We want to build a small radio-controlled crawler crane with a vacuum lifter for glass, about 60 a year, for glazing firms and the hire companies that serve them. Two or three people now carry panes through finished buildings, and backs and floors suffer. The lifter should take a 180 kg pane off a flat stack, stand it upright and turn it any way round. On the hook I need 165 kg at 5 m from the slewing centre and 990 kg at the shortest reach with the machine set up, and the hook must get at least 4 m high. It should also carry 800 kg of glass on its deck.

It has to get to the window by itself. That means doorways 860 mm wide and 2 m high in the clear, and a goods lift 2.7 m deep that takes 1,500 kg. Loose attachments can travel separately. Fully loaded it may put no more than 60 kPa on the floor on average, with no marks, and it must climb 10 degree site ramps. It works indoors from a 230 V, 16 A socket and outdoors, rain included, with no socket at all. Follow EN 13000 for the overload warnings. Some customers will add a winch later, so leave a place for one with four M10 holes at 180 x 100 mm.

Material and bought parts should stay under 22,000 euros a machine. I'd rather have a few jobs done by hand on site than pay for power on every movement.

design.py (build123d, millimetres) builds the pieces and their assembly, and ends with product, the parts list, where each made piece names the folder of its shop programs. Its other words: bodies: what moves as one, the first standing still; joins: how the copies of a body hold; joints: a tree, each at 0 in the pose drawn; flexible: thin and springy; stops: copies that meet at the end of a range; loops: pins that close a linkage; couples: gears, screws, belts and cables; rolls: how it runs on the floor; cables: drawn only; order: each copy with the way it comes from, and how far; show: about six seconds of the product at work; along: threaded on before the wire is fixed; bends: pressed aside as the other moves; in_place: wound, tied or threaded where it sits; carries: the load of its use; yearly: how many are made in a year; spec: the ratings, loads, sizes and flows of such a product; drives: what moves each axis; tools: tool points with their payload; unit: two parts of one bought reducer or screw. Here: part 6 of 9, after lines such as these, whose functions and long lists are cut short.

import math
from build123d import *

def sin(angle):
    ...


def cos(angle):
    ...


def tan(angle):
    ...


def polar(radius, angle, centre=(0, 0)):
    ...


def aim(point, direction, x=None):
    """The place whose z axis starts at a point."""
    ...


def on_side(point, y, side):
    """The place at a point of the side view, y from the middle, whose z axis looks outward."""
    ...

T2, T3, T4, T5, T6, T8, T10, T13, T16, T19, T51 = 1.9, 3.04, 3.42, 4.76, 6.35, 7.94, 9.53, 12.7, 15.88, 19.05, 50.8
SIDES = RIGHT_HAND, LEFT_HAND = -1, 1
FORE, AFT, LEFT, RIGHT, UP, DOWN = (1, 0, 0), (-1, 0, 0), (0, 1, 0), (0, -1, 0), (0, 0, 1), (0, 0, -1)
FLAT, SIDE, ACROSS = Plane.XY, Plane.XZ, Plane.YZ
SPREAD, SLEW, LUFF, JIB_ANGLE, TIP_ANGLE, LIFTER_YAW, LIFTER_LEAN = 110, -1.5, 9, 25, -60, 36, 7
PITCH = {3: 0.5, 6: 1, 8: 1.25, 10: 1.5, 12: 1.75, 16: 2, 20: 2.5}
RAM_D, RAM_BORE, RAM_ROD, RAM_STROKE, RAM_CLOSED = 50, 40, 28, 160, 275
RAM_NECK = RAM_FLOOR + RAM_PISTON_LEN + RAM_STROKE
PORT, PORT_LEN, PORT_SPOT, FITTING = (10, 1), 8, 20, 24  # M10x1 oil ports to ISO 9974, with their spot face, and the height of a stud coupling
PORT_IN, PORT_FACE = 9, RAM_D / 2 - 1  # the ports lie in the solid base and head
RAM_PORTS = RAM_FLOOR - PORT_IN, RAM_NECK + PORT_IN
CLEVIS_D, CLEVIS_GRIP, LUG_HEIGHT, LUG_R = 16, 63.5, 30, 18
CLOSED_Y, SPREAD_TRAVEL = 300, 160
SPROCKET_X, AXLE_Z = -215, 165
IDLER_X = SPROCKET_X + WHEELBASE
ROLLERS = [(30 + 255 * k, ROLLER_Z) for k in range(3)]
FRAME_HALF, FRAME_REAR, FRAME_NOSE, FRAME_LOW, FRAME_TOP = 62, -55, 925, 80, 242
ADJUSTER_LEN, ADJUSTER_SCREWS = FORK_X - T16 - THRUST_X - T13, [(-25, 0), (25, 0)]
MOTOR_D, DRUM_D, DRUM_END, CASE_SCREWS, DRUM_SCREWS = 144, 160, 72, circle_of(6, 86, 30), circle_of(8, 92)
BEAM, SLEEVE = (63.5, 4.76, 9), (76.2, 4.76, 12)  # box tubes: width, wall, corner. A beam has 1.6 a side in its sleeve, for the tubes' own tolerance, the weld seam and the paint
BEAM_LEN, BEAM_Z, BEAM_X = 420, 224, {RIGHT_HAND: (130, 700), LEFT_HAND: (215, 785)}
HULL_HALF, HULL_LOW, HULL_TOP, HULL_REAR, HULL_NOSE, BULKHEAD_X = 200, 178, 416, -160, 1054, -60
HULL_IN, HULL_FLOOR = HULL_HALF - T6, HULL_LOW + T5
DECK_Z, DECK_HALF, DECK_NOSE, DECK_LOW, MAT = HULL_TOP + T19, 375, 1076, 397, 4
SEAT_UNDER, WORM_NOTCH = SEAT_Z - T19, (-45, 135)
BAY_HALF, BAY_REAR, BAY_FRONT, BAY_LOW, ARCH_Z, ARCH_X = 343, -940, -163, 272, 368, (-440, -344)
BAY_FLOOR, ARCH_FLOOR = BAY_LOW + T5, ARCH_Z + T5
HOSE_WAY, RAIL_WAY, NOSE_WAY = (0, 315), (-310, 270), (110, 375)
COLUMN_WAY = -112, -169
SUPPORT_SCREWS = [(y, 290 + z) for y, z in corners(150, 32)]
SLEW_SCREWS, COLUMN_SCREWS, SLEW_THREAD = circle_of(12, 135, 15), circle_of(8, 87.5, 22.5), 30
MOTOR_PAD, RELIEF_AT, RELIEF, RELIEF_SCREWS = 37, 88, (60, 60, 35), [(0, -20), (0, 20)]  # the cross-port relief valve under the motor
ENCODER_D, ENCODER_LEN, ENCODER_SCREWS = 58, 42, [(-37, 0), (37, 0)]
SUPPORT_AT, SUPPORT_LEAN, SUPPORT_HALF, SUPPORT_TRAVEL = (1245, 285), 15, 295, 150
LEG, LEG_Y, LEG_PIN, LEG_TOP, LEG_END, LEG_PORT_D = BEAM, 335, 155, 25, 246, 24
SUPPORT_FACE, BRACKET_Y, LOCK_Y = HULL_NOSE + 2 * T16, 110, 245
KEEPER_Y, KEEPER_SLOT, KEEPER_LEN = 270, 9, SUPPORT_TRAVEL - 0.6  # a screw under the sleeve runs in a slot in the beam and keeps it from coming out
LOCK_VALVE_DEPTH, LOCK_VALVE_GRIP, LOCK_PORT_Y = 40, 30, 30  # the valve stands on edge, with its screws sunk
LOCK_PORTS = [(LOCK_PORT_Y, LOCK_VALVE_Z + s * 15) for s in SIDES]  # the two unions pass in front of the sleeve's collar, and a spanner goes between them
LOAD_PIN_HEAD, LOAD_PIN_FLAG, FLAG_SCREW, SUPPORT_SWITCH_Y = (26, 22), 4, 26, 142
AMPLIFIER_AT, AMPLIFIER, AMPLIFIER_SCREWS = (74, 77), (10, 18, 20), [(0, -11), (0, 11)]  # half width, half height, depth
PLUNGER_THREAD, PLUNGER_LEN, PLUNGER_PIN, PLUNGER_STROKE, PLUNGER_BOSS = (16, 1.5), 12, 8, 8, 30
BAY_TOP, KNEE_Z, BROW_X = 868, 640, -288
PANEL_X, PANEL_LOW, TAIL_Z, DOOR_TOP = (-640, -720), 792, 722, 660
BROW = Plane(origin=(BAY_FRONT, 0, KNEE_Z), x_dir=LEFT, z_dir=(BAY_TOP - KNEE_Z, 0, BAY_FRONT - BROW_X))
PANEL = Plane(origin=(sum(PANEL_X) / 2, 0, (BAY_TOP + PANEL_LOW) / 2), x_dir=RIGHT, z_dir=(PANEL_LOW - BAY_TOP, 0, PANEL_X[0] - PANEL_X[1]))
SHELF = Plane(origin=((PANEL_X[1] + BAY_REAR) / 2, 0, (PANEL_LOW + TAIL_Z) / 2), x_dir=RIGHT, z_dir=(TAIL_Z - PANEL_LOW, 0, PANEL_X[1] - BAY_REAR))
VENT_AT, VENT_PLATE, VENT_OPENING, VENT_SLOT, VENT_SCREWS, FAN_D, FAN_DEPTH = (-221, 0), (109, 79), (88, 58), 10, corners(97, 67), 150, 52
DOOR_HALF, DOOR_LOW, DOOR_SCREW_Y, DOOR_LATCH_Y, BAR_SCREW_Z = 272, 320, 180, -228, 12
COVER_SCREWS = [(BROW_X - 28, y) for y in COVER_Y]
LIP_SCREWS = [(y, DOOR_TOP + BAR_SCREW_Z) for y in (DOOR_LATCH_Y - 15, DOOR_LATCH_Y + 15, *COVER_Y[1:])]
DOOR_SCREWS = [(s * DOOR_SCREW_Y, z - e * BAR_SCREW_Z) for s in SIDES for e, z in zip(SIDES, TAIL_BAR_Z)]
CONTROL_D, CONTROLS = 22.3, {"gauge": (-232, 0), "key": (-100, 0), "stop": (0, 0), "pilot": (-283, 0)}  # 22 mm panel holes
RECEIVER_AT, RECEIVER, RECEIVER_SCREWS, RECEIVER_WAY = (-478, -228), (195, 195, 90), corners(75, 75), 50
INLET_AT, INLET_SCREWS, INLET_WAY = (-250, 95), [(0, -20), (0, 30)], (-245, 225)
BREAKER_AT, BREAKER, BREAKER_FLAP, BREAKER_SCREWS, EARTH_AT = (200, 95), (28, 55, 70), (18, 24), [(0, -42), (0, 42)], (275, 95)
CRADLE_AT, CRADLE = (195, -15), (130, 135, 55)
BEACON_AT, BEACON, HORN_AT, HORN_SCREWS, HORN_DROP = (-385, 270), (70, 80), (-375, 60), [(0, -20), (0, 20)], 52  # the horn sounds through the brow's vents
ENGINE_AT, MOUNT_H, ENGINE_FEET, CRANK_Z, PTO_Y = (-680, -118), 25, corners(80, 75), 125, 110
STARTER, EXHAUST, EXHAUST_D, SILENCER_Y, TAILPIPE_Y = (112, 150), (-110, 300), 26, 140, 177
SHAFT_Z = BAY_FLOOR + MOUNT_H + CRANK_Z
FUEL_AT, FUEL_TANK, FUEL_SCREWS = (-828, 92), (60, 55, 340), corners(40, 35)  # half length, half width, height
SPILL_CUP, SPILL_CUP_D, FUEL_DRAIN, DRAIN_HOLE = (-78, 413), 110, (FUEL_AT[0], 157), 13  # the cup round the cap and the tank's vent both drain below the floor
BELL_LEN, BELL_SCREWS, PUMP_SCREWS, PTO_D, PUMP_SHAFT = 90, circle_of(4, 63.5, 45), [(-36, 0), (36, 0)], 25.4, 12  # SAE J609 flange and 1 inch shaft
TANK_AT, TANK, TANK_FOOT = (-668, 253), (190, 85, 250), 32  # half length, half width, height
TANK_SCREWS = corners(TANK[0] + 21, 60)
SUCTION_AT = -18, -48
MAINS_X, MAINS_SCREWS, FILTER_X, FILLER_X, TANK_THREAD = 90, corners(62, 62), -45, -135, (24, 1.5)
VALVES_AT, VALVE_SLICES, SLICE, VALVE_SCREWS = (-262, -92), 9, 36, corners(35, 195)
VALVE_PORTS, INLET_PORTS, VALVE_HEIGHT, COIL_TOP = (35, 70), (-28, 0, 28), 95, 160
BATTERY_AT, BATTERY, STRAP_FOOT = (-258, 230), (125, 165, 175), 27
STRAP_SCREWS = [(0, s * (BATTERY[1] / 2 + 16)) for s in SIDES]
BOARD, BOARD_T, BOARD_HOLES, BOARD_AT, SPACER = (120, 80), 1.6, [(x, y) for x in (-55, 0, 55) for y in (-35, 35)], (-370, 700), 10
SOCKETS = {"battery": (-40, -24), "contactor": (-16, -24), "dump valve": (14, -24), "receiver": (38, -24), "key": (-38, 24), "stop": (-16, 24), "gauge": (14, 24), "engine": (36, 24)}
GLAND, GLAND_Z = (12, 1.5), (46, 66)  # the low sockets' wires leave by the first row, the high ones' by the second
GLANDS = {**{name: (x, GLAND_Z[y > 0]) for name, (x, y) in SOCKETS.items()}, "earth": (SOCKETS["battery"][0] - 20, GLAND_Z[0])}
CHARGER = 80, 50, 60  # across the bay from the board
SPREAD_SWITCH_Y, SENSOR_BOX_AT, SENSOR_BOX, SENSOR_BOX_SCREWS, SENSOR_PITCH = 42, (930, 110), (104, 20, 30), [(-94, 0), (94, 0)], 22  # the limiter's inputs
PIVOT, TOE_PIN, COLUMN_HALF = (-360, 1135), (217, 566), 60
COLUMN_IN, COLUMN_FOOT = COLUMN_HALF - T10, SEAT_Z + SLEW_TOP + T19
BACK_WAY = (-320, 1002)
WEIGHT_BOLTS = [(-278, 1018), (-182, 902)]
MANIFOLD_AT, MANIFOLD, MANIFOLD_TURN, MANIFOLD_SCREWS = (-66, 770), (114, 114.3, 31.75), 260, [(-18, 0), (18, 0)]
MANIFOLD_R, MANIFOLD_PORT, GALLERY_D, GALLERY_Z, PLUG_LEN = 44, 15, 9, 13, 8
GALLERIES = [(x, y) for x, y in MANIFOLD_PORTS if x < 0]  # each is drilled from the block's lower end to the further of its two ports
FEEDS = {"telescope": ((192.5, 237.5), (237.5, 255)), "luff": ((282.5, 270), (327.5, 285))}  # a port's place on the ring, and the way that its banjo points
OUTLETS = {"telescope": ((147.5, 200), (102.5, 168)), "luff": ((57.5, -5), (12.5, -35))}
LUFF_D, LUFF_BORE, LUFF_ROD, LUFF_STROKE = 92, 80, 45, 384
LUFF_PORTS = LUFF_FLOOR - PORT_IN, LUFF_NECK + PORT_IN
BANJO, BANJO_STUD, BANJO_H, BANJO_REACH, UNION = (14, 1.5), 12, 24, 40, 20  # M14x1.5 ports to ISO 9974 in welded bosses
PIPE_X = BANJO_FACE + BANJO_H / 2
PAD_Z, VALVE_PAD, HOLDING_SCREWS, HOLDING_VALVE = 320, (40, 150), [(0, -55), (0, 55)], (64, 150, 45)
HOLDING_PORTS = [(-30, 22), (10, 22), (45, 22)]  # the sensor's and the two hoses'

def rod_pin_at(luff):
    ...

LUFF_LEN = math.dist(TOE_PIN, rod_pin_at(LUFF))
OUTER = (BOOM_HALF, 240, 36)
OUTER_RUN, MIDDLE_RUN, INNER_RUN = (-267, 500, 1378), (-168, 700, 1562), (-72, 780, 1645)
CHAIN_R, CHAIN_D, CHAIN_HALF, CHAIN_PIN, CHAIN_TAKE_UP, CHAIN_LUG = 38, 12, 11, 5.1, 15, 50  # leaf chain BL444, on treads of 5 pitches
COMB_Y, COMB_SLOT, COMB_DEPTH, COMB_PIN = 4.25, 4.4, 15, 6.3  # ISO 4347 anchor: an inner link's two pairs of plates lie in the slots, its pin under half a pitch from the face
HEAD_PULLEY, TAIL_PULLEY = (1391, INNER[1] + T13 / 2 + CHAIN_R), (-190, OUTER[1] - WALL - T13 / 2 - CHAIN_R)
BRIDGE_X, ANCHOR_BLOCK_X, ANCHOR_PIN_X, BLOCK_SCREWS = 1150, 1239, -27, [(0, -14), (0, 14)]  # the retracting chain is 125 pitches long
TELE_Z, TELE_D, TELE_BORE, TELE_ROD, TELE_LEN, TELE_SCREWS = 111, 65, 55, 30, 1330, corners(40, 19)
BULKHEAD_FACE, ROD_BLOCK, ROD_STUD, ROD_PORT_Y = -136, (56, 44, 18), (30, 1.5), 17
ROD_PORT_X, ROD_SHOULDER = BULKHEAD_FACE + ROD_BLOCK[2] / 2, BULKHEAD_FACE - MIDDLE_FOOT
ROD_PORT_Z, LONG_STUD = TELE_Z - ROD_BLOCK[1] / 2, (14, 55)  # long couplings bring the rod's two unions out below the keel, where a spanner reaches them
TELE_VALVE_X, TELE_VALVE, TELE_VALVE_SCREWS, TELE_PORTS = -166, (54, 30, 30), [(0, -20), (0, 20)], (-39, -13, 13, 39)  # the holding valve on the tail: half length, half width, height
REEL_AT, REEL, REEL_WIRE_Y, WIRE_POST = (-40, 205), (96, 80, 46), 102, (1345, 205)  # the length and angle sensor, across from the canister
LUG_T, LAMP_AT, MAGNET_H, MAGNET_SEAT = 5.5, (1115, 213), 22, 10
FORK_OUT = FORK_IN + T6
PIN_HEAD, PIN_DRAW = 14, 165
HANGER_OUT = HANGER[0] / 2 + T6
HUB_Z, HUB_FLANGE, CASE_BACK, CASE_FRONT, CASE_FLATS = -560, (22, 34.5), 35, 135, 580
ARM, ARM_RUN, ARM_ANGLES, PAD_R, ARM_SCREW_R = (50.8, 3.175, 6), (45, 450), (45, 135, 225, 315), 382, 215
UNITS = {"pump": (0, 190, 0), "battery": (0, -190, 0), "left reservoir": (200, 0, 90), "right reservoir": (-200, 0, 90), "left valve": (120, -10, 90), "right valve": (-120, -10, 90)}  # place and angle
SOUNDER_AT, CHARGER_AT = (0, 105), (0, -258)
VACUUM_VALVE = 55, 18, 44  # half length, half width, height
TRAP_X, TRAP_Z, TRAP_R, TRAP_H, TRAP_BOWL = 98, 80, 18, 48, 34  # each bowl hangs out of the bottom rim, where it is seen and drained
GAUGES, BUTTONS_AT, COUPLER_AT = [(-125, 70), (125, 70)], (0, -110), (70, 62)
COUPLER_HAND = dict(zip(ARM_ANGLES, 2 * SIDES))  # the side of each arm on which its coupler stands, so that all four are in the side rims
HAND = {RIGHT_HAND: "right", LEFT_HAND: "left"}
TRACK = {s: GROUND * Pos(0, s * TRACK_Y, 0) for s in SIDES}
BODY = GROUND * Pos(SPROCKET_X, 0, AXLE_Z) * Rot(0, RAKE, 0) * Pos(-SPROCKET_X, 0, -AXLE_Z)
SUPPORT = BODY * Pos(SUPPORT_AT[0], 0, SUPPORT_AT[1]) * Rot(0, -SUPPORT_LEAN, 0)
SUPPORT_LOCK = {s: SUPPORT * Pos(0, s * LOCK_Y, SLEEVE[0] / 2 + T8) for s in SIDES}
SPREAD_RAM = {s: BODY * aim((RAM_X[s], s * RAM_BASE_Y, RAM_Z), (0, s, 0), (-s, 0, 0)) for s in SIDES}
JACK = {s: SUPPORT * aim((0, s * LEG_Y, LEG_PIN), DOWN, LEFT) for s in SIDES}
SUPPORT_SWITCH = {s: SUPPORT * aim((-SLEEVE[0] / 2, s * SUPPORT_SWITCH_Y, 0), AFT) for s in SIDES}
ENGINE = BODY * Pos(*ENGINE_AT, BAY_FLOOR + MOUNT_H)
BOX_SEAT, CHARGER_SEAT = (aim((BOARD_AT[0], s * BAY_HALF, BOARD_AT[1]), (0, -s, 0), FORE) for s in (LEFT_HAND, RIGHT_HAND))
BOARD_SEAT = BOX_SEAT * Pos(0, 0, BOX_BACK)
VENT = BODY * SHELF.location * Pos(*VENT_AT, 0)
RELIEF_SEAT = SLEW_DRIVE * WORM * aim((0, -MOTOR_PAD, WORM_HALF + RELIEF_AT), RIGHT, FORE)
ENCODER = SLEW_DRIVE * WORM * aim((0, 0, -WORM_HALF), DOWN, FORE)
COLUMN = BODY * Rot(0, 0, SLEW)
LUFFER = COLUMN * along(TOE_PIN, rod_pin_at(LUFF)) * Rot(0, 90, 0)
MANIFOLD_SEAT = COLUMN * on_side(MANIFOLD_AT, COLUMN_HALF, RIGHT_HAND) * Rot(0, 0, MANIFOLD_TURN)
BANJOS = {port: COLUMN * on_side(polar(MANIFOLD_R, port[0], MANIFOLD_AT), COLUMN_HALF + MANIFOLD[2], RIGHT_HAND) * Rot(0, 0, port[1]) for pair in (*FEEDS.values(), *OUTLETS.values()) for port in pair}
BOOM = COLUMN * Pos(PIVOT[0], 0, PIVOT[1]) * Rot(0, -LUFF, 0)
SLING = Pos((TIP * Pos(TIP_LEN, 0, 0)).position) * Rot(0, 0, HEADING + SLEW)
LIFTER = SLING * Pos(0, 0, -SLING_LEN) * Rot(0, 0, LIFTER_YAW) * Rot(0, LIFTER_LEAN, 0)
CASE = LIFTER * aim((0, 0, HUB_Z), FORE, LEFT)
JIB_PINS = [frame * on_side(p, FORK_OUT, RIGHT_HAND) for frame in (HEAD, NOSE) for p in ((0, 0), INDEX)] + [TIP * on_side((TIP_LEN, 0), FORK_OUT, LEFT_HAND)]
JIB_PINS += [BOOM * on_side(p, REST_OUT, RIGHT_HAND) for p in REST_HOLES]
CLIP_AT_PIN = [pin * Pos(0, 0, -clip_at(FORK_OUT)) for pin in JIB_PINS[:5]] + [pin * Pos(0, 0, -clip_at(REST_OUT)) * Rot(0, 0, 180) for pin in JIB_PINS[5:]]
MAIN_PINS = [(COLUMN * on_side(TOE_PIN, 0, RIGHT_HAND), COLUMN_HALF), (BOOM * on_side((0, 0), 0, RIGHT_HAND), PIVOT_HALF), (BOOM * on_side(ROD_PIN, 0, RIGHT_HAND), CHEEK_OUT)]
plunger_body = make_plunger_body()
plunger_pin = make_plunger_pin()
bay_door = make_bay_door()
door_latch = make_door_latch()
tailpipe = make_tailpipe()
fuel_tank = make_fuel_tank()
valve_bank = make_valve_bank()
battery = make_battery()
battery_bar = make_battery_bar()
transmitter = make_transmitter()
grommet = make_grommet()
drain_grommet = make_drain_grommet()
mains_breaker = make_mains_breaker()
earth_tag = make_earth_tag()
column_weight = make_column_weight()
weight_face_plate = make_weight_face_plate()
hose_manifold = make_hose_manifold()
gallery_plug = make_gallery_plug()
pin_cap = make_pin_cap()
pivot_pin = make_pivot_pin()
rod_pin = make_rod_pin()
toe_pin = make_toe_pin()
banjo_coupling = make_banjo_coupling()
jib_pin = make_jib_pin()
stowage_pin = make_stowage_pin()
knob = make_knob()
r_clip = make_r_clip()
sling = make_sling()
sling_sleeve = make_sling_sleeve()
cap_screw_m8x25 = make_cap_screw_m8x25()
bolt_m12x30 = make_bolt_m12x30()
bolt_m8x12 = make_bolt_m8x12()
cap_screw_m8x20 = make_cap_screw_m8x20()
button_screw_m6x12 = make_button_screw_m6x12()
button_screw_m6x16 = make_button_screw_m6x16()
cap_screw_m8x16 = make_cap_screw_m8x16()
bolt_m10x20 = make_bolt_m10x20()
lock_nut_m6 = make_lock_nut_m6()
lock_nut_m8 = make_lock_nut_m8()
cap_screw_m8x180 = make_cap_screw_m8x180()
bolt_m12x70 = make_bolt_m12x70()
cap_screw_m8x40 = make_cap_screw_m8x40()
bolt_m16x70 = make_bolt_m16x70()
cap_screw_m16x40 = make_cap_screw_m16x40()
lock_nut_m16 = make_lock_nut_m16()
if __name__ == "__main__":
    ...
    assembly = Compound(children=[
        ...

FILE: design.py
        *[BODY * BROW.location * aim((INLET_AT[0] + x, INLET_AT[1] + y, -T3), DOWN) * button_screw_m6x12 for x, y in INLET_SCREWS],  # Button screw M6x12
        BODY * BROW.location * Pos(*INLET_WAY, 0) * grommet,  # Grommet-1
        BODY * Pos(*FUEL_DRAIN, BAY_FLOOR) * drain_grommet,  # Drain grommet-1
        BODY * BROW.location * Pos(*BREAKER_AT, -T3) * mains_breaker,  # Mains breaker-1
        *[BODY * BROW.location * Pos(BREAKER_AT[0] + x, BREAKER_AT[1] + y, 0) * button_screw_m6x12 for x, y in BREAKER_SCREWS],  # Button screw M6x12
        BODY * BROW.location * Pos(*EARTH_AT, 0) * button_screw_m6x12,  # Button screw M6x12-31
        BODY * BROW.location * aim((*EARTH_AT, -T3), DOWN, LEFT) * earth_tag,  # Earth tag-1
        BODY * BROW.location * aim((*EARTH_AT, -T3 - 1), DOWN) * lock_nut_m6,  # Lock nut M6-1
        BODY * Pos(*VALVES_AT, ARCH_FLOOR) * valve_bank,  # Valve bank-1
        *[BODY * Pos(VALVES_AT[0] + x, VALVES_AT[1] + y, ARCH_FLOOR + 10) * cap_screw_m8x25 for x, y in VALVE_SCREWS],  # Cap screw M8x25
        *[BODY * aim((VALVES_AT[0] + x, VALVES_AT[1] + y, ARCH_Z), DOWN) * lock_nut_m8 for x, y in VALVE_SCREWS],  # Lock nut M8
        BODY * Pos(*BATTERY_AT, ARCH_FLOOR) * battery,  # Battery-1
        BODY * Pos(*BATTERY_AT, ARCH_FLOOR + BATTERY[2] + T6 / 2) * battery_bar,  # Battery bar-1
        *[BODY * Pos(BATTERY_AT[0] + x, BATTERY_AT[1] + y, ARCH_FLOOR + BATTERY[2] + T6) * cap_screw_m8x180 for x, y in STRAP_SCREWS],  # Cap screw M8x180
        *[BODY * Pos(TANK_AT[0] + x, TANK_AT[1] + y, BAY_FLOOR + T3) * cap_screw_m8x20 for x, y in TANK_SCREWS],  # Cap screw M8x20
        *[BODY * aim((TANK_AT[0] + x, TANK_AT[1] + y, BAY_LOW), DOWN) * lock_nut_m8 for x, y in TANK_SCREWS],  # Lock nut M8
        *[BODY * aim((ENGINE_AT[0] + x, ENGINE_AT[1] + y, BAY_LOW), DOWN) * cap_screw_m8x16 for x, y in ENGINE_FEET],  # Cap screw M8x16
        ENGINE * Pos(EXHAUST[0], 0, EXHAUST[1]) * tailpipe,  # Tailpipe-1
        BODY * Pos(*FUEL_AT, BAY_FLOOR) * fuel_tank,  # Fuel tank-1
        *[BODY * aim((FUEL_AT[0] + x, FUEL_AT[1] + y, BAY_LOW), DOWN) * cap_screw_m8x16 for x, y in FUEL_SCREWS],  # Cap screw M8x16
        *[BODY * Pos(*p, BAY_TOP + T2) * button_screw_m6x16 for p in COVER_SCREWS],  # Button screw M6x16
        BODY * Pos(BAY_REAR - T2 / 2, 0, 0) * bay_door,  # Bay door-1
        BODY * aim((BAY_REAR - T2, DOOR_LATCH_Y, DOOR_TOP + BAR_SCREW_Z), AFT, RIGHT) * door_latch,  # Door latch-1
        *[BODY * aim((BAY_REAR - T2 - 3 * (k < 2), *p), AFT) * button_screw_m6x16 for k, p in enumerate(LIP_SCREWS + DOOR_SCREWS)],  # Button screw M6x16
        BODY * SHELF.location * Pos(*CRADLE_AT, 2 * T2) * transmitter,  # Transmitter-1
        *[BODY * aim((SUPPORT_FACE, *p), FORE) * bolt_m12x30 for p in SUPPORT_SCREWS],  # Bolt M12x30
        *[SUPPORT_LOCK[s] * plunger_body for s in SIDES],  # Plunger body
        *[SUPPORT_LOCK[s] * plunger_pin for s in SIDES],  # Plunger pin
        *[SUPPORT * aim((0, s * KEEPER_Y, -SLEEVE[0] / 2), DOWN) * bolt_m8x12 for s in SIDES],  # Bolt M8x12
        *[BODY * aim((*p, SEAT_UNDER), DOWN) * cap_screw_m16x40 for p in SLEW_SCREWS],  # Cap screw M16x40
        *[COLUMN * Pos(*p, COLUMN_FOOT) * cap_screw_m16x40 for p in COLUMN_SCREWS],  # Cap screw M16x40
        *[COLUMN * Pos(0, s * (COLUMN_HALF + T51 / 2), 0) * column_weight for s in SIDES],  # Column weight
        *[COLUMN * Pos(0, s * (COLUMN_HALF + T51 + T10 / 2), 0) * weight_face_plate for s in SIDES],  # Weight face plate
        *[COLUMN * on_side(p, COLUMN_HALF + T51 + T10, s) * bolt_m12x70 for s in SIDES for p in WEIGHT_BOLTS],  # Bolt M12x70
        MANIFOLD_SEAT * hose_manifold,  # Hose manifold-1
        *[MANIFOLD_SEAT * aim((MANIFOLD[0] / 2, y, GALLERY_Z), FORE) * gallery_plug for _, y in GALLERIES],  # Gallery plug
        *[place * banjo_coupling for place in BANJOS.values()],  # Banjo coupling
        *[MANIFOLD_SEAT * Pos(*p, MANIFOLD[2]) * cap_screw_m8x40 for p in MANIFOLD_SCREWS],  # Cap screw M8x40
        MAIN_PINS[0][0] * toe_pin,  # Toe pin-1
        MAIN_PINS[1][0] * pivot_pin,  # Pivot pin-1
        MAIN_PINS[2][0] * rod_pin,  # Rod pin-1
        *[place * Pos(0, 0, half) * pin_cap for place, half in MAIN_PINS],  # Pin cap
        *[place * Pos(0, 0, half + 5) * bolt_m10x20 for place, half in MAIN_PINS],  # Bolt M10x20
        *[SLING * Rot(0, 0, a) * sling for a in (0, 180)],  # Sling
        *[JIB_PINS[k] * jib_pin for k in range(5)],  # Jib pin
        *[JIB_PINS[k] * stowage_pin for k in (5, 6)],  # Stowage pin
        *[JIB_PINS[k] * Pos(0, 0, PIN_HEAD) * knob for k in range(7)],  # Knob
        *[CLIP_AT_PIN[k] * r_clip for k in range(7)],  # R-clip
        LIFTER * on_side((0, 0), 0, RIGHT_HAND) * sling_sleeve,  # Sling sleeve-1
        LIFTER * on_side((0, 0), HANGER_OUT, RIGHT_HAND) * bolt_m16x70,  # Bolt M16x70-1
        LIFTER * on_side((0, 0), HANGER_OUT, LEFT_HAND) * lock_nut_m16,  # Lock nut M16-1
    ])


def at(frame, *point):
    """A point of a frame, in the product's coordinates."""
    return list((frame * Pos(*point)).position)


def way(frame, direction):
    return list(Vector(*at(frame, *direction)) - frame.position)


def put(copies, frame, direction, travel):
    return {"put": copies, "from": way(frame, direction), "travel": travel}


def thread(male, d, pitch, start, end):
    return {"male": male, "d": d, "pitch": pitch, "from": list(start), "to": list(end)}


def tapped(d, points, start, end, plane=FLAT):
    return [thread(False, d, PITCH[d], at(plane.location, *p, start), at(plane.location, *p, end)) for p in points]


def axial(male, d, pitch, start, end):
    return thread(male, d, pitch, (0, 0, start), (0, 0, end))


def hinge(name, on, moves, frame, point, axis, span=None, **more):
    return {"name": name, "type": "hinge", "on": on, "moves": moves, "at": at(frame, *point), "axis": way(frame, axis), **({"range": span} if span else {}), **more}


def slide(name, on, moves, frame, point, axis, span, **more):
    return {**hinge(name, on, moves, frame, point, axis, span, **more), "type": "slide"}


def side_joints(s):
    hand, k = HAND[s], 1 + (s > 0)
    return [
        slide(f"{hand} spread", "chassis", f"{hand} track", SPREAD_RAM[s], (0, 0, RAM_NECK), UP, [-SPREAD, SPREAD_TRAVEL - SPREAD]),
        hinge(f"{hand} travel", f"{hand} track", f"{hand} sprocket", TRACK[s], (SPROCKET_X, 0, AXLE_Z), LEFT),
        hinge(f"{hand} idler", f"{hand} track", f"{hand} idler", TRACK[s], (IDLER_X, 0, AXLE_Z), LEFT),
        *[hinge(f"{hand} roller {n}", f"{hand} track", f"{hand} roller {n}", TRACK[s], (x, 0, z), LEFT) for n, (x, z) in enumerate(ROLLERS, 1)],
        slide(f"{hand} support lock", "chassis", f"{hand} support lock", SUPPORT_LOCK[s], (0, 0, 0), UP, [0, PLUNGER_STROKE], holds_by=[f"Plunger pin-{k + 1}", f"Plunger body-{k + 1}"]),
        slide(f"{hand} support", "chassis", f"{hand} support", SUPPORT, (0, s * LOCK_Y, 0), (0, s, 0), [0, SUPPORT_TRAVEL],
              after={f"{hand} support lock": PLUNGER_STROKE}, holds_by=[f"Plunger pin-{k + 1}", f"Support beam-{k}"]),
        slide(f"{hand} jack", f"{hand} support", f"{hand} jack", JACK[s], (0, 0, RAM_NECK), UP, [0, RAM_STROKE]),
        hinge(f"{hand} foot", f"{hand} jack", f"{hand} foot", JACK[s], (0, 0, RAM_CLOSED), FORE, slack=True),
    ]


def pinned_joints(name, on, k):
    """The clip and the index pin that come out before a jib or the tip is swung."""
    return [
        slide(f"{name} clip", f"{name} pin", f"{name} clip", CLIP_AT_PIN[k], (0, 0, 0), FORE, [0, 40], comes_out=True, holds_by=[f"R-clip-{k + 1}", f"Jib pin-{k + 1}"]),
        slide(f"{name} pin", on, f"{name} pin", JIB_PINS[k], (0, 0, -FORK_OUT), UP, [0, PIN_DRAW], comes_out=True, after={f"{name} clip": 40}),
    ]


def side_drives(s):
    hand, k = HAND[s], 1 + (s > 0)
    return [
        {"joint": f"{hand} travel", "by": [f"Travel drive case-{k}", f"Travel drive drum-{k}"], "rated": 700, "peak": 900, "speed": 155, "brake": True},
        {"joint": f"{hand} spread", "by": [f"Ram barrel-{k}", f"Ram rod-{k}"], "rated": RAM_FORCE, "peak": RAM_FORCE * SURGE, "speed": 40, "brake": True},
        {"joint": f"{hand} jack", "by": [f"Ram barrel-{k + 2}", f"Ram rod-{k + 2}"], "rated": RAM_FORCE, "peak": RAM_FORCE * SURGE, "speed": 40, "brake": True},
    ]


def luff_stroke(rise):
    """How far the luffing cylinder runs out to raise the boom by that angle."""
    return math.dist(TOE_PIN, rod_pin_at(LUFF + rise)) - LUFF_LEN


def luffed(rise):
    return {"luff rod": luff_stroke(rise), "sling": rise}


PRESSURE, SURGE = 20, 1.25  # N/mm2 at the relief valve; the holding valves open a quarter above it
RAM_FORCE, LUFF_FORCE = (round(PRESSURE * math.pi * bore**2 / 4, -2) for bore in (RAM_BORE, LUFF_BORE))
TELE_FORCE = round(PRESSURE * math.pi * (TELE_BORE**2 - TELE_ROD**2) / 4, -2)  # drawing in, which is its weaker way


# Hoses
HOSE, PIPE, LUFF_PIPE, WIRE, HEAVY_WIRE, SLEEVE_D, BEND = 11, 6, 10, 6, 9, 44, 3.8  # diameters, and a bend's radius in diameters
PLUG_HEIGHT, POLE, UNDER_BOX = 8, 5.08, (576, 594)
RUBBER, RED = "black rubber", "#b5222a plastic"
TUBES = {LEFT_HAND: RED, RIGHT_HAND: "#2a56a8 plastic"}  # the lifter's two circuits
SECTIONS = "telescope", "luff", "right travel", "right spread", "right jack", "left jack", "left spread", "slew", "left travel"
DROP_X, UNDER_Z = (-380, -402), (315, 295)  # where a section's two hoses pass the floor, and how high they run below it
INLET_Y, INLET_Z = VALVES_AT[1] + VALVE_SLICES * SLICE / 2 + 11, ARCH_FLOOR + VALVE_HEIGHT + 12
PUMP_Y, LID_Z = ENGINE_AT[1] + PTO_Y + BELL_LEN + 45, BAY_FLOOR + TANK[2] + T10
STARTER_X, STARTER_Z = ENGINE_AT[0] + STARTER[0] + 32, BAY_FLOOR + MOUNT_H + STARTER[1]


def cable(d, finish, *legs):
    """A leg is a body, a frame and the corners of a run that is clipped to it. Between two legs the cable hangs free."""
    through = []
    for body, frame, *points in legs:
        points = [Vector(*at(frame, *p)) for p in points]
        spans = [b - a for a, b in zip(points, points[1:])]
        backs = [0, *[BEND * d * tan(u.get_angle(v) / 2) for u, v in zip(spans, spans[1:])], 0]
        room = [1, *[min(1, span.length / max(a + b, 1e-6)) for span, a, b in zip(spans, backs, backs[1:])], 1]
        backs = [back * min(a, b) for back, a, b in zip(backs, room, room[1:])]
        for a, b, span, after, before in zip(points, points[1:], spans, backs, backs[1:]):
            heading = span.normalized()
            ends = [a + heading * after, b - heading * before]
            through += [[body, list(p), list(heading)] for p in ends[: 1 + (span.length - after - before > 2)]]
    return {"d": d, "finish": finish, "through": through}


def section_y(name):
    return VALVES_AT[1] + SLICE * (SECTIONS.index(name) - (VALVE_SLICES - 1) / 2)


def from_valve(name, k, *onward, y=None, low=None):
    """A run from port A or B of a valve section, down through the floor."""
    port, y = (VALVES_AT[0] - 58, section_y(name), ARCH_FLOOR + VALVE_PORTS[k]), y or section_y(name)
    across = [(DROP_X[k], *port[1:])] * (y != port[1])
    return "chassis", BODY, port, *across, (DROP_X[k], y, port[2]), (DROP_X[k], y, low or UNDER_Z[k]), *onward


def in_body(frame, *point):
    return tuple(at(BODY.inverse() * frame, *point))


def side_hoses(s, k):
    hand = HAND[s]
    motor = [(SPROCKET_X - x, -s * 112, AXLE_Z + 18 - 36 * k) for x in (85, 70)]
    x, y, z = in_body(SPREAD_RAM[s], 0, PORT_FACE + FITTING, RAM_PORTS[1 - k if s < 0 else k])
    spread, jack, nose = section_y(f"{hand} spread"), section_y(f"{hand} jack"), NOSE_WAY[0] + s * (12 + 18 * k)
    to_nose = [(-20, jack, UNDER_Z[k]), (90, jack, 350 - 14 * k), (270, jack, 350 - 14 * k), (400, jack, 382 - 14 * k), (760, jack, 382 - 14 * k), (960, nose, 382 - 14 * k), (HULL_NOSE + 36, nose, 382 - 14 * k)]
    valve_y, valve_z, port = LEG[0] / 2 + LOCK_PORTS[k][0], LOCK_PORTS[k][1], RAM_PORTS[k]
    return [
        cable(HOSE, RUBBER, from_valve(f"{hand} travel", k, y=s * -section_y("right travel"), low=290), (f"{hand} track", TRACK[s], *motor)),
        cable(HOSE, RUBBER, from_valve(f"{hand} spread", k, (x - 170, spread, UNDER_Z[k]), (x, y, 315 + 34 * k), (x, y, z))),
        cable(HOSE, RUBBER, from_valve(f"{hand} jack", k, *to_nose), (f"{hand} support", JACK[s], (-s * 160, valve_y, 76 + 16 * k), (-s * 140, valve_y, 76 + 16 * k), (-s * 66, valve_y, valve_z), (-s * (20 + FITTING), valve_y, valve_z))),
        cable(PIPE, "zinc steel", (f"{hand} support", JACK[s], (0, PORT_FACE + FITTING, port), (0, 98, port), (0, 98, 93 + 24 * k), (0, LEG[0] / 2 + LOCK_VALVE_DEPTH, 93 + 24 * k))),
    ]


def from_banjo(port, out):
    """The first two corners of a hose that leaves the manifold, in the column's frame."""
    return [tuple(at(COLUMN.inverse() * BANJOS[port], BANJO_REACH + run, 0, BANJO_H / 2)) for run in (0, out)]


def from_tele_valve(k, y):
    """The first two corners of a line that leaves the telescope's valve, in the boom's frame."""
    return [(TELE_VALVE_X + TELE_PORTS[k], out, OUTER[1] + TELE_VALVE[2] / 2) for out in (TELE_VALVE[1] + FITTING, y)]

def crane_hoses(k):
    s, hoses = SIDES[k], []
    for n, name in enumerate(FEEDS):
        x, y = COLUMN_WAY[0] - 18 + 18 * k, COLUMN_WAY[1] - 7 + 14 * n
        hoses.append(cable(HOSE, RUBBER, from_valve(name, k, (DROP_X[k] + 75, y, UNDER_Z[k]), (x, y, UNDER_Z[k]), (x, y, DECK_Z + 20)), ("column", COLUMN, *from_banjo(FEEDS[name][k], 8)[::-1])))
    back = [(-190 - 8 * k, -104, 758 + 26 * k), (-186 - 18 * k, 40 - 18 * k, 768 + 24 * k), (-310, 40 - 18 * k, 948), (-335, 44 - 18 * k, 978)]
    hose, pipe = from_tele_valve(1 - k, 100), from_tele_valve(2 + k, 84)
    under, out = ROD_PORT_Z - LONG_STUD[1] - FITTING, -92 - 13 * k
    valve_x, valve_z, top = LUFF_D / 2 + T13 + 22, PAD_Z + HOLDING_PORTS[k + 1][0], PAD_Z + s * (HOLDING_VALVE[1] / 2 + UNION)
    motor = in_body(RELIEF_SEAT, s * 18, 0, RELIEF[2])
    return hoses + [
        cable(HOSE, RUBBER, ("column", COLUMN, *from_banjo(OUTLETS["telescope"][k], 14), *back), ("boom", BOOM, (hose[0][0], 100, 50), *hose[::-1])),
        cable(PIPE, "zinc steel", ("boom", BOOM, *pipe, (*pipe[1][:2], -16), *[(pipe[1][0], 35, -16)] * (1 - k), (ROD_PORT_X, s * ROD_PORT_Y, -16), (ROD_PORT_X, s * ROD_PORT_Y, under))),
        cable(HOSE, RUBBER, ("column", COLUMN, *from_banjo(OUTLETS["luff"][k], 40 - 15 * k), (122 - 14 * k, out, 590 - 15 * k), (160, out, 575)),
              ("luff barrel", LUFFER, (35, out, 62), (valve_x + 28 * s, out - 18, 230), (valve_x, out - 18, valve_z), (valve_x, -HOLDING_VALVE[0] / 2 - FITTING, valve_z))),
        cable(LUFF_PIPE, "zinc steel", ("luff barrel", LUFFER, (PIPE_X, 0, LUFF_PORTS[k] - s * BANJO_REACH), (PIPE_X, 0, top))),
        cable(HOSE, RUBBER, from_valve("slew", k, (120, section_y("slew"), UNDER_Z[k]), (*motor[:2], UNDER_Z[k]), motor)),
    ]


def in_bay(d, finish, *points):
    return cable(d, finish, ("chassis", BODY, *points))


def on_brow(*points):
    return [in_body(BODY * BROW.location, *p) for p in points]


def to_socket(name, y, gland=None):
    """The last corners of a wire that runs in under the board's case, rises through its gland and is plugged in."""
    x, row = GLANDS[gland or name]
    top, plug = at(BOX_SEAT, x, SOCKETS[name][1], row), at(BOARD_SEAT, SOCKETS[name][0] - POLE * bool(gland), SOCKETS[name][1], SPACER + BOARD_T + PLUG_HEIGHT)
    low = UNDER_BOX[GLAND_Z.index(row)]
    return (top[0], y, low), (*top[:2], low), top, plug


def to_inlet(k, z):
    return (VALVES_AT[0] + INLET_PORTS[k], INLET_Y, z), (VALVES_AT[0] + INLET_PORTS[k], INLET_Y, INLET_Z)


def pole(s, out=0, up=0):
    return BATTERY_AT[0] - 40 - out, BATTERY_AT[1] + s * 58, ARCH_FLOOR + BATTERY[2] + up


def behind(control, depth):
    return in_body(BODY * PANEL.location, *CONTROLS[control], T2 - depth)


def from_receiver(dx, dy, z):
    return [(RECEIVER_AT[0] + dx, RECEIVER_AT[1] + dy, height) for height in (BAY_TOP + T2, z)]


def to_sensor_box(k, z):
    return [(SENSOR_BOX_AT[0] + SENSOR_PITCH * (k - 3), SENSOR_BOX_AT[1], height) for height in (z, HULL_FLOOR + SENSOR_BOX[2] + 20)]


def switch_wires(s):
    x, y, nose, k = BEAM_X[s][1], -s * SPREAD_SWITCH_Y, NOSE_WAY[0] + s * 45, s > 0
    (box_y, box_z), box_x, head = AMPLIFIER_AT, s * (LEG[0] - AMPLIFIER[2]) / 2, -s * (CLEVIS_GRIP / 2 + LOAD_PIN_HEAD[1])
    pin = (head, 0, 0), (head - s * 18, 0, 0), (head - s * 18, box_y - 5, 0), (box_x, box_y - 5, 0), (box_x, box_y - 5, box_z - AMPLIFIER[1])
    jack = (box_x, box_y + 5, box_z - AMPLIFIER[1]), (box_x, box_y + 5, 10), (-s * 50, box_y + 5, 10), (-s * 130, 50, 50), (-s * 160, 45, 52)
    switch = [in_body(SUPPORT_SWITCH[s], 0, 0, z) for z in (40, 62)]
    through = [[(HULL_NOSE + out, nose, NOSE_WAY[1] + z) for out in (36, -30)] for z in (4, -4)]
    return [
        in_bay(5, RUBBER, (x, y, BEAM_Z + SLEEVE[0] / 2 + 40), (x, y, 330 + 8 * s), *to_sensor_box(1 + k, 330 + 8 * s)),
        cable(4, RUBBER, (f"{HAND[s]} support", JACK[s], *pin)),
        cable(5, RUBBER, (f"{HAND[s]} support", JACK[s], *jack), ("chassis", BODY, *through[0], (HULL_NOSE - 60, nose, 340 - 10 * s), *to_sensor_box(3 + k, 340 - 10 * s))),
        in_bay(5, RUBBER, *switch, (*switch[1][:2], 362), (HULL_NOSE + 60, nose, NOSE_WAY[1] - 4), through[1][1], (HULL_NOSE - 36, nose, 300 - 10 * s), *to_sensor_box(5 + k, 300 - 10 * s)),
    ]


def leaf_chain(start, pulley, way_round, end):
    x, z = pulley
    wrap = [["middle section", at(BOOM, x + way_round * CHAIN_R * sin(a), 0, z + CHAIN_R * cos(a)), way(BOOM, (way_round * cos(a), 0, -sin(a)))] for a in range(0, 181, 45)]
    ends = [[body, at(BOOM, *point), way(BOOM, (heading, 0, 0))] for body, point, heading in (("boom", (start, 0, z + CHAIN_R), way_round), ("inner section", (end, 0, z - CHAIN_R), -way_round))]
    return {"d": CHAIN_D, "finish": "blackened steel", "through": [ends[0], *wrap, ends[1]]}


def to_coupler(angle, z):
    """The last two corners of a tube that ends on the coupler beside an arm."""
    return [(*polar(COUPLER_HAND[angle] * COUPLER_AT[0], angle + 90, polar(CASE_FLATS / 2 - inside, angle)), height) for inside, height in ((48, z), (10, COUPLER_AT[1]))]


def vacuum_circuit(s):
    """Two pads that lie diagonally, so that either circuit holds the pane in balance, and their way through trap, valve and reservoir to the pump."""
    (x, y, _), (length, width, _), head = UNITS["left valve"], VACUUM_VALVE, T3 - CASE_FLATS / 2 + TRAP_H
    tubes = [
        [(TRAP_X + TRAP_R, head - 11, 76), (132, head - 11, 72), (150, head + 25, 56), (150, 112, 56), (211, 112, 60)],
        [(TRAP_X, head - 11, TRAP_Z + TRAP_R), (TRAP_X, head - 11, 123 + 4 * s), (-40, head - 11, 123 + 4 * s), (-85, -232, 119), (-128, -212, 74)],
        [(TRAP_X, head, TRAP_Z), (TRAP_X, -180, 72), (x, -130, 72), (x, y - length, 72)],
        [(x + width, 20, 72), (166, 20, 72)],
        [(GAUGES[1][0], y + length, 72), (*GAUGES[1], 72), (*GAUGES[1], CASE_BACK + 10)],
        [(205, 90, 74), (205, 128, 74), (s * (52 + 10 * s), 128, 74), (s * (52 + 10 * s), 152, 74)],
    ]
    ends = to_coupler(90 - 45 * s, 62)[1:], to_coupler(270 - 45 * s, 66), [], [], [], []
    return [cable(PIPE, TUBES[s], ("lifter", CASE, *[(s * a, b, c) for a, b, c in tube], *end)) for tube, end in zip(tubes, ends)]


def pad_hose(angle):
    (y, z), hand = COUPLER_AT, COUPLER_HAND[angle]
    loop = (CASE_FLATS / 2 + 42, y, z), (PAD_R + 60, y, z), (PAD_R + 60, y + 6, z - 66), (PAD_R - 6, y + 12, z - 66), (PAD_R - 6, y + 12, CASE_FRONT + T5 + 23)
    return cable(PIPE, TUBES[-hand], ("lifter", CASE * Rot(0, 0, angle), *[(a, hand * b, c) for a, b, c in loop]))


FILTER_AT, SUCTION, MAINS_AT = (TANK_AT[0] + FILTER_X, TANK_AT[1] + 30), (TANK_AT[0] + SUCTION_AT[0], TANK_AT[1] + SUCTION_AT[1]), (TANK_AT[0] + MAINS_X, TANK_AT[1])
FUEL_TOP, CUP_DRAIN = BAY_FLOOR + FUEL_TANK[2], BAY_FLOOR + SPILL_CUP[1] + 7
FUEL_LINES = [
    in_bay(8, RUBBER, (FUEL_AT[0] + 42, 60, FUEL_TOP), (FUEL_AT[0] + 42, 60, FUEL_TOP + 32), (FUEL_AT[0] + 42, ENGINE_AT[1] + 105, FUEL_TOP + 32)),
    in_bay(8, RUBBER, (FUEL_AT[0], FUEL_AT[1] + SPILL_CUP[0] + SPILL_CUP_D / 2, CUP_DRAIN), (*FUEL_DRAIN, CUP_DRAIN - 10), (*FUEL_DRAIN, BAY_LOW - 30)),
]
OIL_LINES = [
    in_bay(19, RUBBER, (SUCTION[0], SUCTION[1] - 11, LID_Z + 24), (SUCTION[0], PUMP_Y - 8, LID_Z + 24), (SUCTION[0], PUMP_Y - 8, SHAFT_Z + 40)),
    in_bay(14, RUBBER, (ENGINE_AT[0] + 27, PUMP_Y, SHAFT_Z), (-540, PUMP_Y, SHAFT_Z), (-540, INLET_Y, 545), *to_inlet(0, 545)),
    in_bay(HOSE, RUBBER, (MAINS_AT[0], MAINS_AT[1] - 68, 575), (MAINS_AT[0], INLET_Y, 575), *to_inlet(1, 575)),
    in_bay(16, RUBBER, (FILTER_AT[0], FILTER_AT[1] - 38, 610), (FILTER_AT[0], INLET_Y, 610), *to_inlet(2, 610)),
    *[hose for k in range(2) for hose in (*side_hoses(RIGHT_HAND, k), *side_hoses(LEFT_HAND, k), *crane_hoses(k))],
    # Fabric sleeves round the hose bundles, drawn as thick cables
    cable(SLEEVE_D + 12, "#551219 fabric", ("column", COLUMN, (50, -102, 705), (112, -102, 590))),
    cable(SLEEVE_D, "#32151a fabric", ("right support", JACK[RIGHT_HAND], (300, LEG[0] / 2 + 2, 80), (135, LEG[0] / 2 + LOCK_PORT_Y, 85))),
    cable(SLEEVE_D - 8, "#32151a fabric", ("left support", JACK[LEFT_HAND], (-175, LEG[0] / 2 + LOCK_PORT_Y, 82), (-125, LEG[0] / 2 + LOCK_PORT_Y, 86))),
]
STARTER_Y, CHARGER_Y, CHARGER_END = ENGINE_AT[1] - 20, CHARGER[2] - BAY_HALF, BOARD_AT[0] + CHARGER[0]
ENCODER_PLUG = [in_body(ENCODER, 0, -ENCODER_D / 2 - out, ENCODER_LEN / 2) for out in (0, 50)]
WIRES = [
    in_bay(HEAVY_WIRE, RED, pole(-1, 8, 8), pole(-1, 135, 8), (-433, 130, 490), (-450, STARTER_Y, 490), (-480, STARTER_Y, STARTER_Z), (STARTER_X, STARTER_Y, STARTER_Z)),
    in_bay(HEAVY_WIRE, RUBBER, pole(1, 8, 8), pole(1, 160, 8), (-458, 130, 470), (-470, -50, SHAFT_Z), (ENGINE_AT[0] + 95, -50, SHAFT_Z)),
    in_bay(WIRE, RED, pole(-1, 0, 16), pole(-1, 0, 45), (BOARD_AT[0] + SOCKETS["battery"][0], pole(-1)[1], 592), *to_socket("battery", 225)),
    in_bay(WIRE, RUBBER, pole(1, 0, 16), pole(1, 0, 50), (-325, 325, 590), (-395, 325, UNDER_BOX[0]), *to_socket("battery", 0, "earth")[1:]),
    in_bay(WIRE, RUBBER, behind("key", 45), behind("key", 85), (-470, 100, 750), (-408, 226, 750), *to_socket("key", 226)),
    in_bay(WIRE, RUBBER, behind("stop", 45), behind("stop", 85), (-450, 0, 765), (-386, 215, 765), *to_socket("stop", 226)),
    in_bay(WIRE, RUBBER, in_body(BODY * PANEL.location, CONTROLS["gauge"][0] + 10, 0, -25), (-663, 150, 812), (-440, 150, 812), (-356, 226, 790), *to_socket("gauge", 226)),
    cable(4, RUBBER, ("chassis", BODY * PANEL.location, (CONTROLS["pilot"][0] + 10, 0, -18), (CONTROLS["gauge"][0] - 10, 0, -18))),
    in_bay(WIRE, RUBBER, (STARTER_X, STARTER_Y - 45, STARTER_Z), (-480, STARTER_Y - 45, STARTER_Z), (-440, -140, 690), (-334, -60, 755), (-334, 226, 755), *to_socket("engine", 226)),
    in_bay(WIRE, RUBBER, (VALVES_AT[0] - 38, section_y("left travel"), 515), (BOARD_AT[0] + SOCKETS["dump valve"][0], section_y("left travel"), 515), *to_socket("dump valve", 180)),
    in_bay(WIRE, RUBBER, (MAINS_AT[0] + 45, MAINS_AT[1] - 78, 690), (-386, MAINS_AT[1] - 78, 690), *to_socket("contactor", 205)),
    in_bay(WIRE, RUBBER, *from_receiver(12, 12, 790), (-345, -60, 775), (-345, 195, 720), (-332, 200, 620), *to_socket("receiver", 200)),
    in_bay(10, RUBBER, *from_receiver(14, -10, 640), (VALVES_AT[0], -305, 600), (VALVES_AT[0], -305, 528), (VALVES_AT[0], section_y("left travel"), 528)),
    in_bay(4, RUBBER, *from_receiver(-12, 14, 820), (-680, -100, 740), (-730, 130, 730), *[in_body(VENT, 0, FAN_D / 2 + out, -35) for out in (30, 0)]),
    in_bay(5, RUBBER, *from_receiver(1, 19, 835), (-470, BEACON_AT[1], 822), (*BEACON_AT, 822), (*BEACON_AT, BAY_TOP + T2 - 25)),
    in_bay(4, RUBBER, *from_receiver(20, 2, 845), (-440, HORN_AT[1], BAY_TOP - HORN_DROP), (HORN_AT[0] - 18, HORN_AT[1], BAY_TOP - HORN_DROP)),
    cable(5, RUBBER, ("chassis", BODY, *from_receiver(-4, -17, 640), (-415, -250, 480), (-415, -250, 275), (-330, -178, 275), (-92, -178, 275), (-92, -178, DECK_Z + 20)),
          ("column", COLUMN, (-60, -140, 670), (-30, -138, 720), (30, -136, 705), (100, -136, 595)), ("luff barrel", LUFFER, (20, -130, 70), (LUFF_D / 2 + T13 + 22, -135, 240), (LUFF_D / 2 + T13 + 22, -135, PAD_Z - 30), (LUFF_D / 2 + T13 + 22, -94, PAD_Z - 30))),
    in_bay(5, RUBBER, *from_receiver(-14, -8, 620), (-415, -215, 480), (-415, -215, 275), (-350, -163, 275), (-92, -163, 275), (-92, -163, ENCODER_PLUG[0][2]), *ENCODER_PLUG[::-1]),
    in_bay(WIRE, RUBBER, *from_receiver(-15, 3, 660), (-415, -110, 540), (-415, -110, 272), (-330, -110, 272), (-200, 110, 272), (-100, 110, 288), *to_sensor_box(0, 288)),
    *[wire for s in SIDES for wire in switch_wires(s)],
    cable(5, RUBBER, ("chassis", BODY, *from_receiver(6, 0, 730), (-415, -6, 600), (-415, -6, 335), (0, -6, 335), (0, -6, DECK_Z)),
          ("column", COLUMN, (0, -3, COLUMN_FOOT), (0, -3, 660), (BACK_WAY[0] + 70, -3, BACK_WAY[1] + 4), (BACK_WAY[0] - 20, -3, BACK_WAY[1] + 4)),
          ("boom", BOOM, (-182, -3, 20), (-182, -3, 82), (-308, -3, 258), (-255, -54, 252), (-105, -54, 243), (-90, -42, 243), (20, -42, 243), (80, -57, 243), (930, -57, 243), (990, -100, 243), (LAMP_AT[0] - 50, -125, LAMP_AT[1]), (LAMP_AT[0] - 27, -152, LAMP_AT[1]))),
    cable(5, RUBBER, ("chassis", BODY, *from_receiver(-3, 8, 750), (-415, 2, 640), (-415, 2, 335), (0, 2, 335), (0, 2, DECK_Z)),
          ("column", COLUMN, (0, 3, COLUMN_FOOT), (0, 3, 660), (BACK_WAY[0] + 70, 3, BACK_WAY[1] + 4), (BACK_WAY[0] - 20, 3, BACK_WAY[1] + 4)),
          ("boom", BOOM, (-182, 3, -25), (-182, 3, 5), (-182, 50, 20), (-160, 114, 30), (-140, REEL_WIRE_Y, 120), (-140, REEL_WIRE_Y, REEL_AT[1]), (REEL_AT[0] - REEL[0] / 2 - 14, REEL_WIRE_Y, REEL_AT[1]))),
    in_bay(HEAVY_WIRE, RUBBER, *on_brow((INLET_AT[0], INLET_AT[1] + 80, 40), (*INLET_WAY, 40), (*INLET_WAY, -50), (BREAKER_AT[0], INLET_WAY[1], -50), (BREAKER_AT[0], BREAKER_AT[1] + BREAKER[1], -50))),
    in_bay(HEAVY_WIRE, RUBBER, *on_brow((*BREAKER_AT, -T3 - BREAKER[2]), (*BREAKER_AT, -110)), (-330, 160, 655), (MAINS_AT[0] + 45, 160, 655)),
    in_bay(8, RUBBER, *on_brow((BREAKER_AT[0] - BREAKER[0], BREAKER_AT[1], -40), (CHARGER_Y - 30, BREAKER_AT[1], -40)), (CHARGER_END, CHARGER_Y - 30, 704)),
    in_bay(WIRE, RED, (CHARGER_END - 8, CHARGER_Y, 665), (CHARGER_END - 8, 0, 665), (pole(-1)[0], 120, 640), (pole(-1)[0], 120, pole(-1, 0, 8)[2]), (pole(-1)[0], pole(-1)[1] - 8, pole(-1, 0, 8)[2])),
    in_bay(WIRE, RUBBER, (CHARGER_END - 8, CHARGER_Y, 680), (CHARGER_END - 8, 60, 680), (-275, 150, 612), (pole(1)[0], 225, 605), (pole(1)[0], 235, pole(1, 0, 8)[2]), (pole(1)[0], pole(1)[1] - 8, pole(1, 0, 8)[2])),
    in_bay(4, "#7fa52a plastic", *on_brow((BREAKER_AT[0] + BREAKER[0], EARTH_AT[1] + 45, -30), (EARTH_AT[0], EARTH_AT[1] + 45, -30), (EARTH_AT[0], EARTH_AT[1] + 19, -T3 - 2.5))),
    cable(5, RUBBER, ("lifter", CASE, (-78, -160, 50), (-100, -160, 50), (-100, BUTTONS_AT[1], 50), (-50, BUTTONS_AT[1], 50))),
    *[cable(3, RUBBER, ("lifter", CASE, (s * 10, BUTTONS_AT[1], 58), (s * 30, BUTTONS_AT[1], 58))) for s in SIDES],
    cable(4, RUBBER, ("lifter", CASE, (0, SOUNDER_AT[1] + 10, 58), (0, 168, 58))),
    cable(4, RUBBER, ("lifter", CASE, (0, CHARGER_AT[1] + 10, 56), (0, -238, 56))),
    *[cable(3, RUBBER, ("lifter", CASE, (s * 40, BUTTONS_AT[1] + 10, 60), (s * 40, -82, 62), (s * 108, -82, 64), (s * 108, -65, 64))) for s in SIDES],
    cable(5, RUBBER, ("lifter", CASE, (50, BUTTONS_AT[1], 55), (96, BUTTONS_AT[1], 55), (96, 170, 55), (75, 170, 55))),
]
# The flat leaf chains are drawn round, and up to the face of each comb
CHAINS = [leaf_chain(BRIDGE_X + T13 / 2 + CHAIN_TAKE_UP + 18, HEAD_PULLEY, 1, INNER_RUN[0] + CHAIN_LUG), leaf_chain(ANCHOR_BLOCK_X + ANCHOR_PIN_X - COMB_PIN, TAIL_PULLEY, -1, INNER_RUN[0] - T8 - CHAIN_LUG)]
DRAW_WIRE = {"d": 1, "finish": "stainless steel", "through": [[body, at(BOOM, x, REEL_WIRE_Y, REEL_AT[1]), way(BOOM, FORE)] for body, x in (("boom", REEL_AT[0] + REEL[0] / 2 + 14), ("middle section", WIRE_POST[0] - 5))]}
VACUUM_LINES = [*vacuum_circuit(RIGHT_HAND), *vacuum_circuit(LEFT_HAND), *[pad_hose(a) for a in ARM_ANGLES]]
YELLOW, BLACK, GRAPHITE, SILVER, GALVANISED = "#d39a10 paint", "#1c1d20 paint", "#3b3b3d paint", "#b4b6b2 paint", "zinc steel"
SHORT_RAM = "hydraulic cylinder 40/28 x 160, 250 bar, honed, with U-cups, guide bands and wiper, cross holes 16, ports M10x1"
LUFF_RAM = "hydraulic cylinder 80/45 x 384, 250 bar, honed, with U-cups, guide bands and wiper, bushed eyes 30, valve pad, port bosses M14x1.5"
SLEW_UNIT = "slewing drive 9 inch, worm gearbox 61 to 1, 6500 N m, tilting 33.9 kN m"
SLEW_MOTOR = "orbital hydraulic motor 50 cm3, SAE A flange, keyed shaft 25, 90 N m"
TELE_RAM = "hydraulic cylinder 55/30 x 1200, front flange, fed through the rod by two ports M10x1, 47 kN out and 33 kN in"
LATCH = "index plunger M24x1.5, hardened pin 16, spring loaded"
TILT_SCREW = "hand-cranked screw strut, Tr 14x2, self-locking, 10 kN, stroke 100, bevel gear with crank 80, eyes 14"

product = {
    "name": "XM 800 tracked glazing crane",
    "yearly": 60,
    "pieces": {
        "Ram barrel": {"bought": SHORT_RAM, "finish": BLACK, "material": "steel", "grams": 2000, "threads": [thread(False, *PORT, (0, PORT_FACE, z), (0, PORT_FACE - PORT_LEN - 1.5, z)) for z in RAM_PORTS]},
        "Ram rod": {"bought": SHORT_RAM, "finish": "chrome", "material": "steel", "grams": 1300},
        "Ram lug": {"folder": "ram_lug", "material": "structural steel S355", "finish": BLACK},
        "Foot lug": {"folder": "foot_lug", "material": "structural steel S355", "finish": BLACK},
        "Clevis pin": {"folder": "clevis_pin", "material": "alloy steel 42CrMo4", "finish": "zinc steel"},
        "E-clip": {"bought": "DIN6799 12"},
        "Port fitting": {"bought": "straight stud coupling 6L, M10x1 with elastomer seal, ISO 9974-2, 315 bar", "finish": "zinc steel", "material": "steel", "grams": 25, "threads": [axial(True, *PORT, 0, -PORT_LEN)]},
        "Track": {"bought": "non-marking rubber track 180 x 72 x 44", "finish": "#8d887a rubber", "material": "rubber", "grams": 33000},
        "Frame outer plate": {"folder": "frame_outer_plate", "material": "structural steel S355", "finish": GRAPHITE},
        "Idler guard": {"folder": "idler_guard", "material": "structural steel S355", "finish": GRAPHITE},
        "Frame inner plate": {"folder": "frame_inner_plate", "material": "structural steel S355", "finish": GRAPHITE},
        "Drive doubler": {"folder": "drive_doubler", "material": "structural steel S355", "finish": GRAPHITE},
        "Frame lid": {"folder": "frame_lid", "material": "structural steel S355", "finish": GRAPHITE},
        "Track skid": {"folder": "track_skid", "material": "structural steel S355", "finish": GRAPHITE},
        "Frame end": {"folder": "frame_end", "material": "structural steel S355", "finish": GRAPHITE},
        "Thrust plate": {"folder": "thrust_plate", "material": "structural steel S355", "finish": GRAPHITE},
        "Fork guide": {"folder": "fork_guide", "material": "structural steel S355", "finish": GRAPHITE},
        "Track beam": {"folder": "track_beam", "material": "structural steel S355", "finish": GRAPHITE},
        "Frame hatch": {"folder": "frame_hatch", "material": "mild steel S235", "finish": GRAPHITE},
        "Roller": {"folder": "roller", "material": "steel C45", "finish": "blackened steel"},
        "Roller axle": {"folder": "roller_axle", "material": "steel C45", "finish": "steel"},
        "Roller spacer": {"folder": "roller_spacer", "material": "steel C45", "finish": "zinc steel"},
        "Idler": {"folder": "idler", "material": "steel C45", "finish": "blackened steel"},
        "Idler axle": {"folder": "idler_axle", "material": "steel C45", "finish": "steel"},
        "Idler spacer": {"folder": "idler_spacer", "material": "steel C45", "finish": "zinc steel"},
        "Bearing inner ring": {"bought": "BEARING 6205"},
        "Bearing outer ring": {"bought": "BEARING 6205"},
        "Fork arm": {"folder": "fork_arm", "material": "structural steel S355", "finish": "zinc steel"},
        "Fork yoke": {"folder": "fork_yoke", "material": "structural steel S355", "finish": "zinc steel"},
        "Track adjuster": {"bought": "grease track adjuster with recoil spring, 8 kN", "finish": "black paint", "material": "steel", "grams": 2600, "threads": [axial(True, 20, 2.5, ADJUSTER_LEN, ADJUSTER_LEN + 14), *tapped(8, ADJUSTER_SCREWS, 0, 14)]},
        "Travel drive case": {"bought": "hydraulic travel motor with planetary gearbox and brake, 900 N m", "finish": "#2b2b2d paint", "material": "cast iron", "grams": 9500, "threads": tapped(10, CASE_SCREWS, -FRAME_HALF, -46)},
        "Travel drive drum": {"bought": "hydraulic travel motor with planetary gearbox and brake, 900 N m", "finish": "#2b2b2d paint", "material": "cast iron", "grams": 8000, "threads": tapped(10, DRUM_SCREWS, -T19 / 2, -26)},
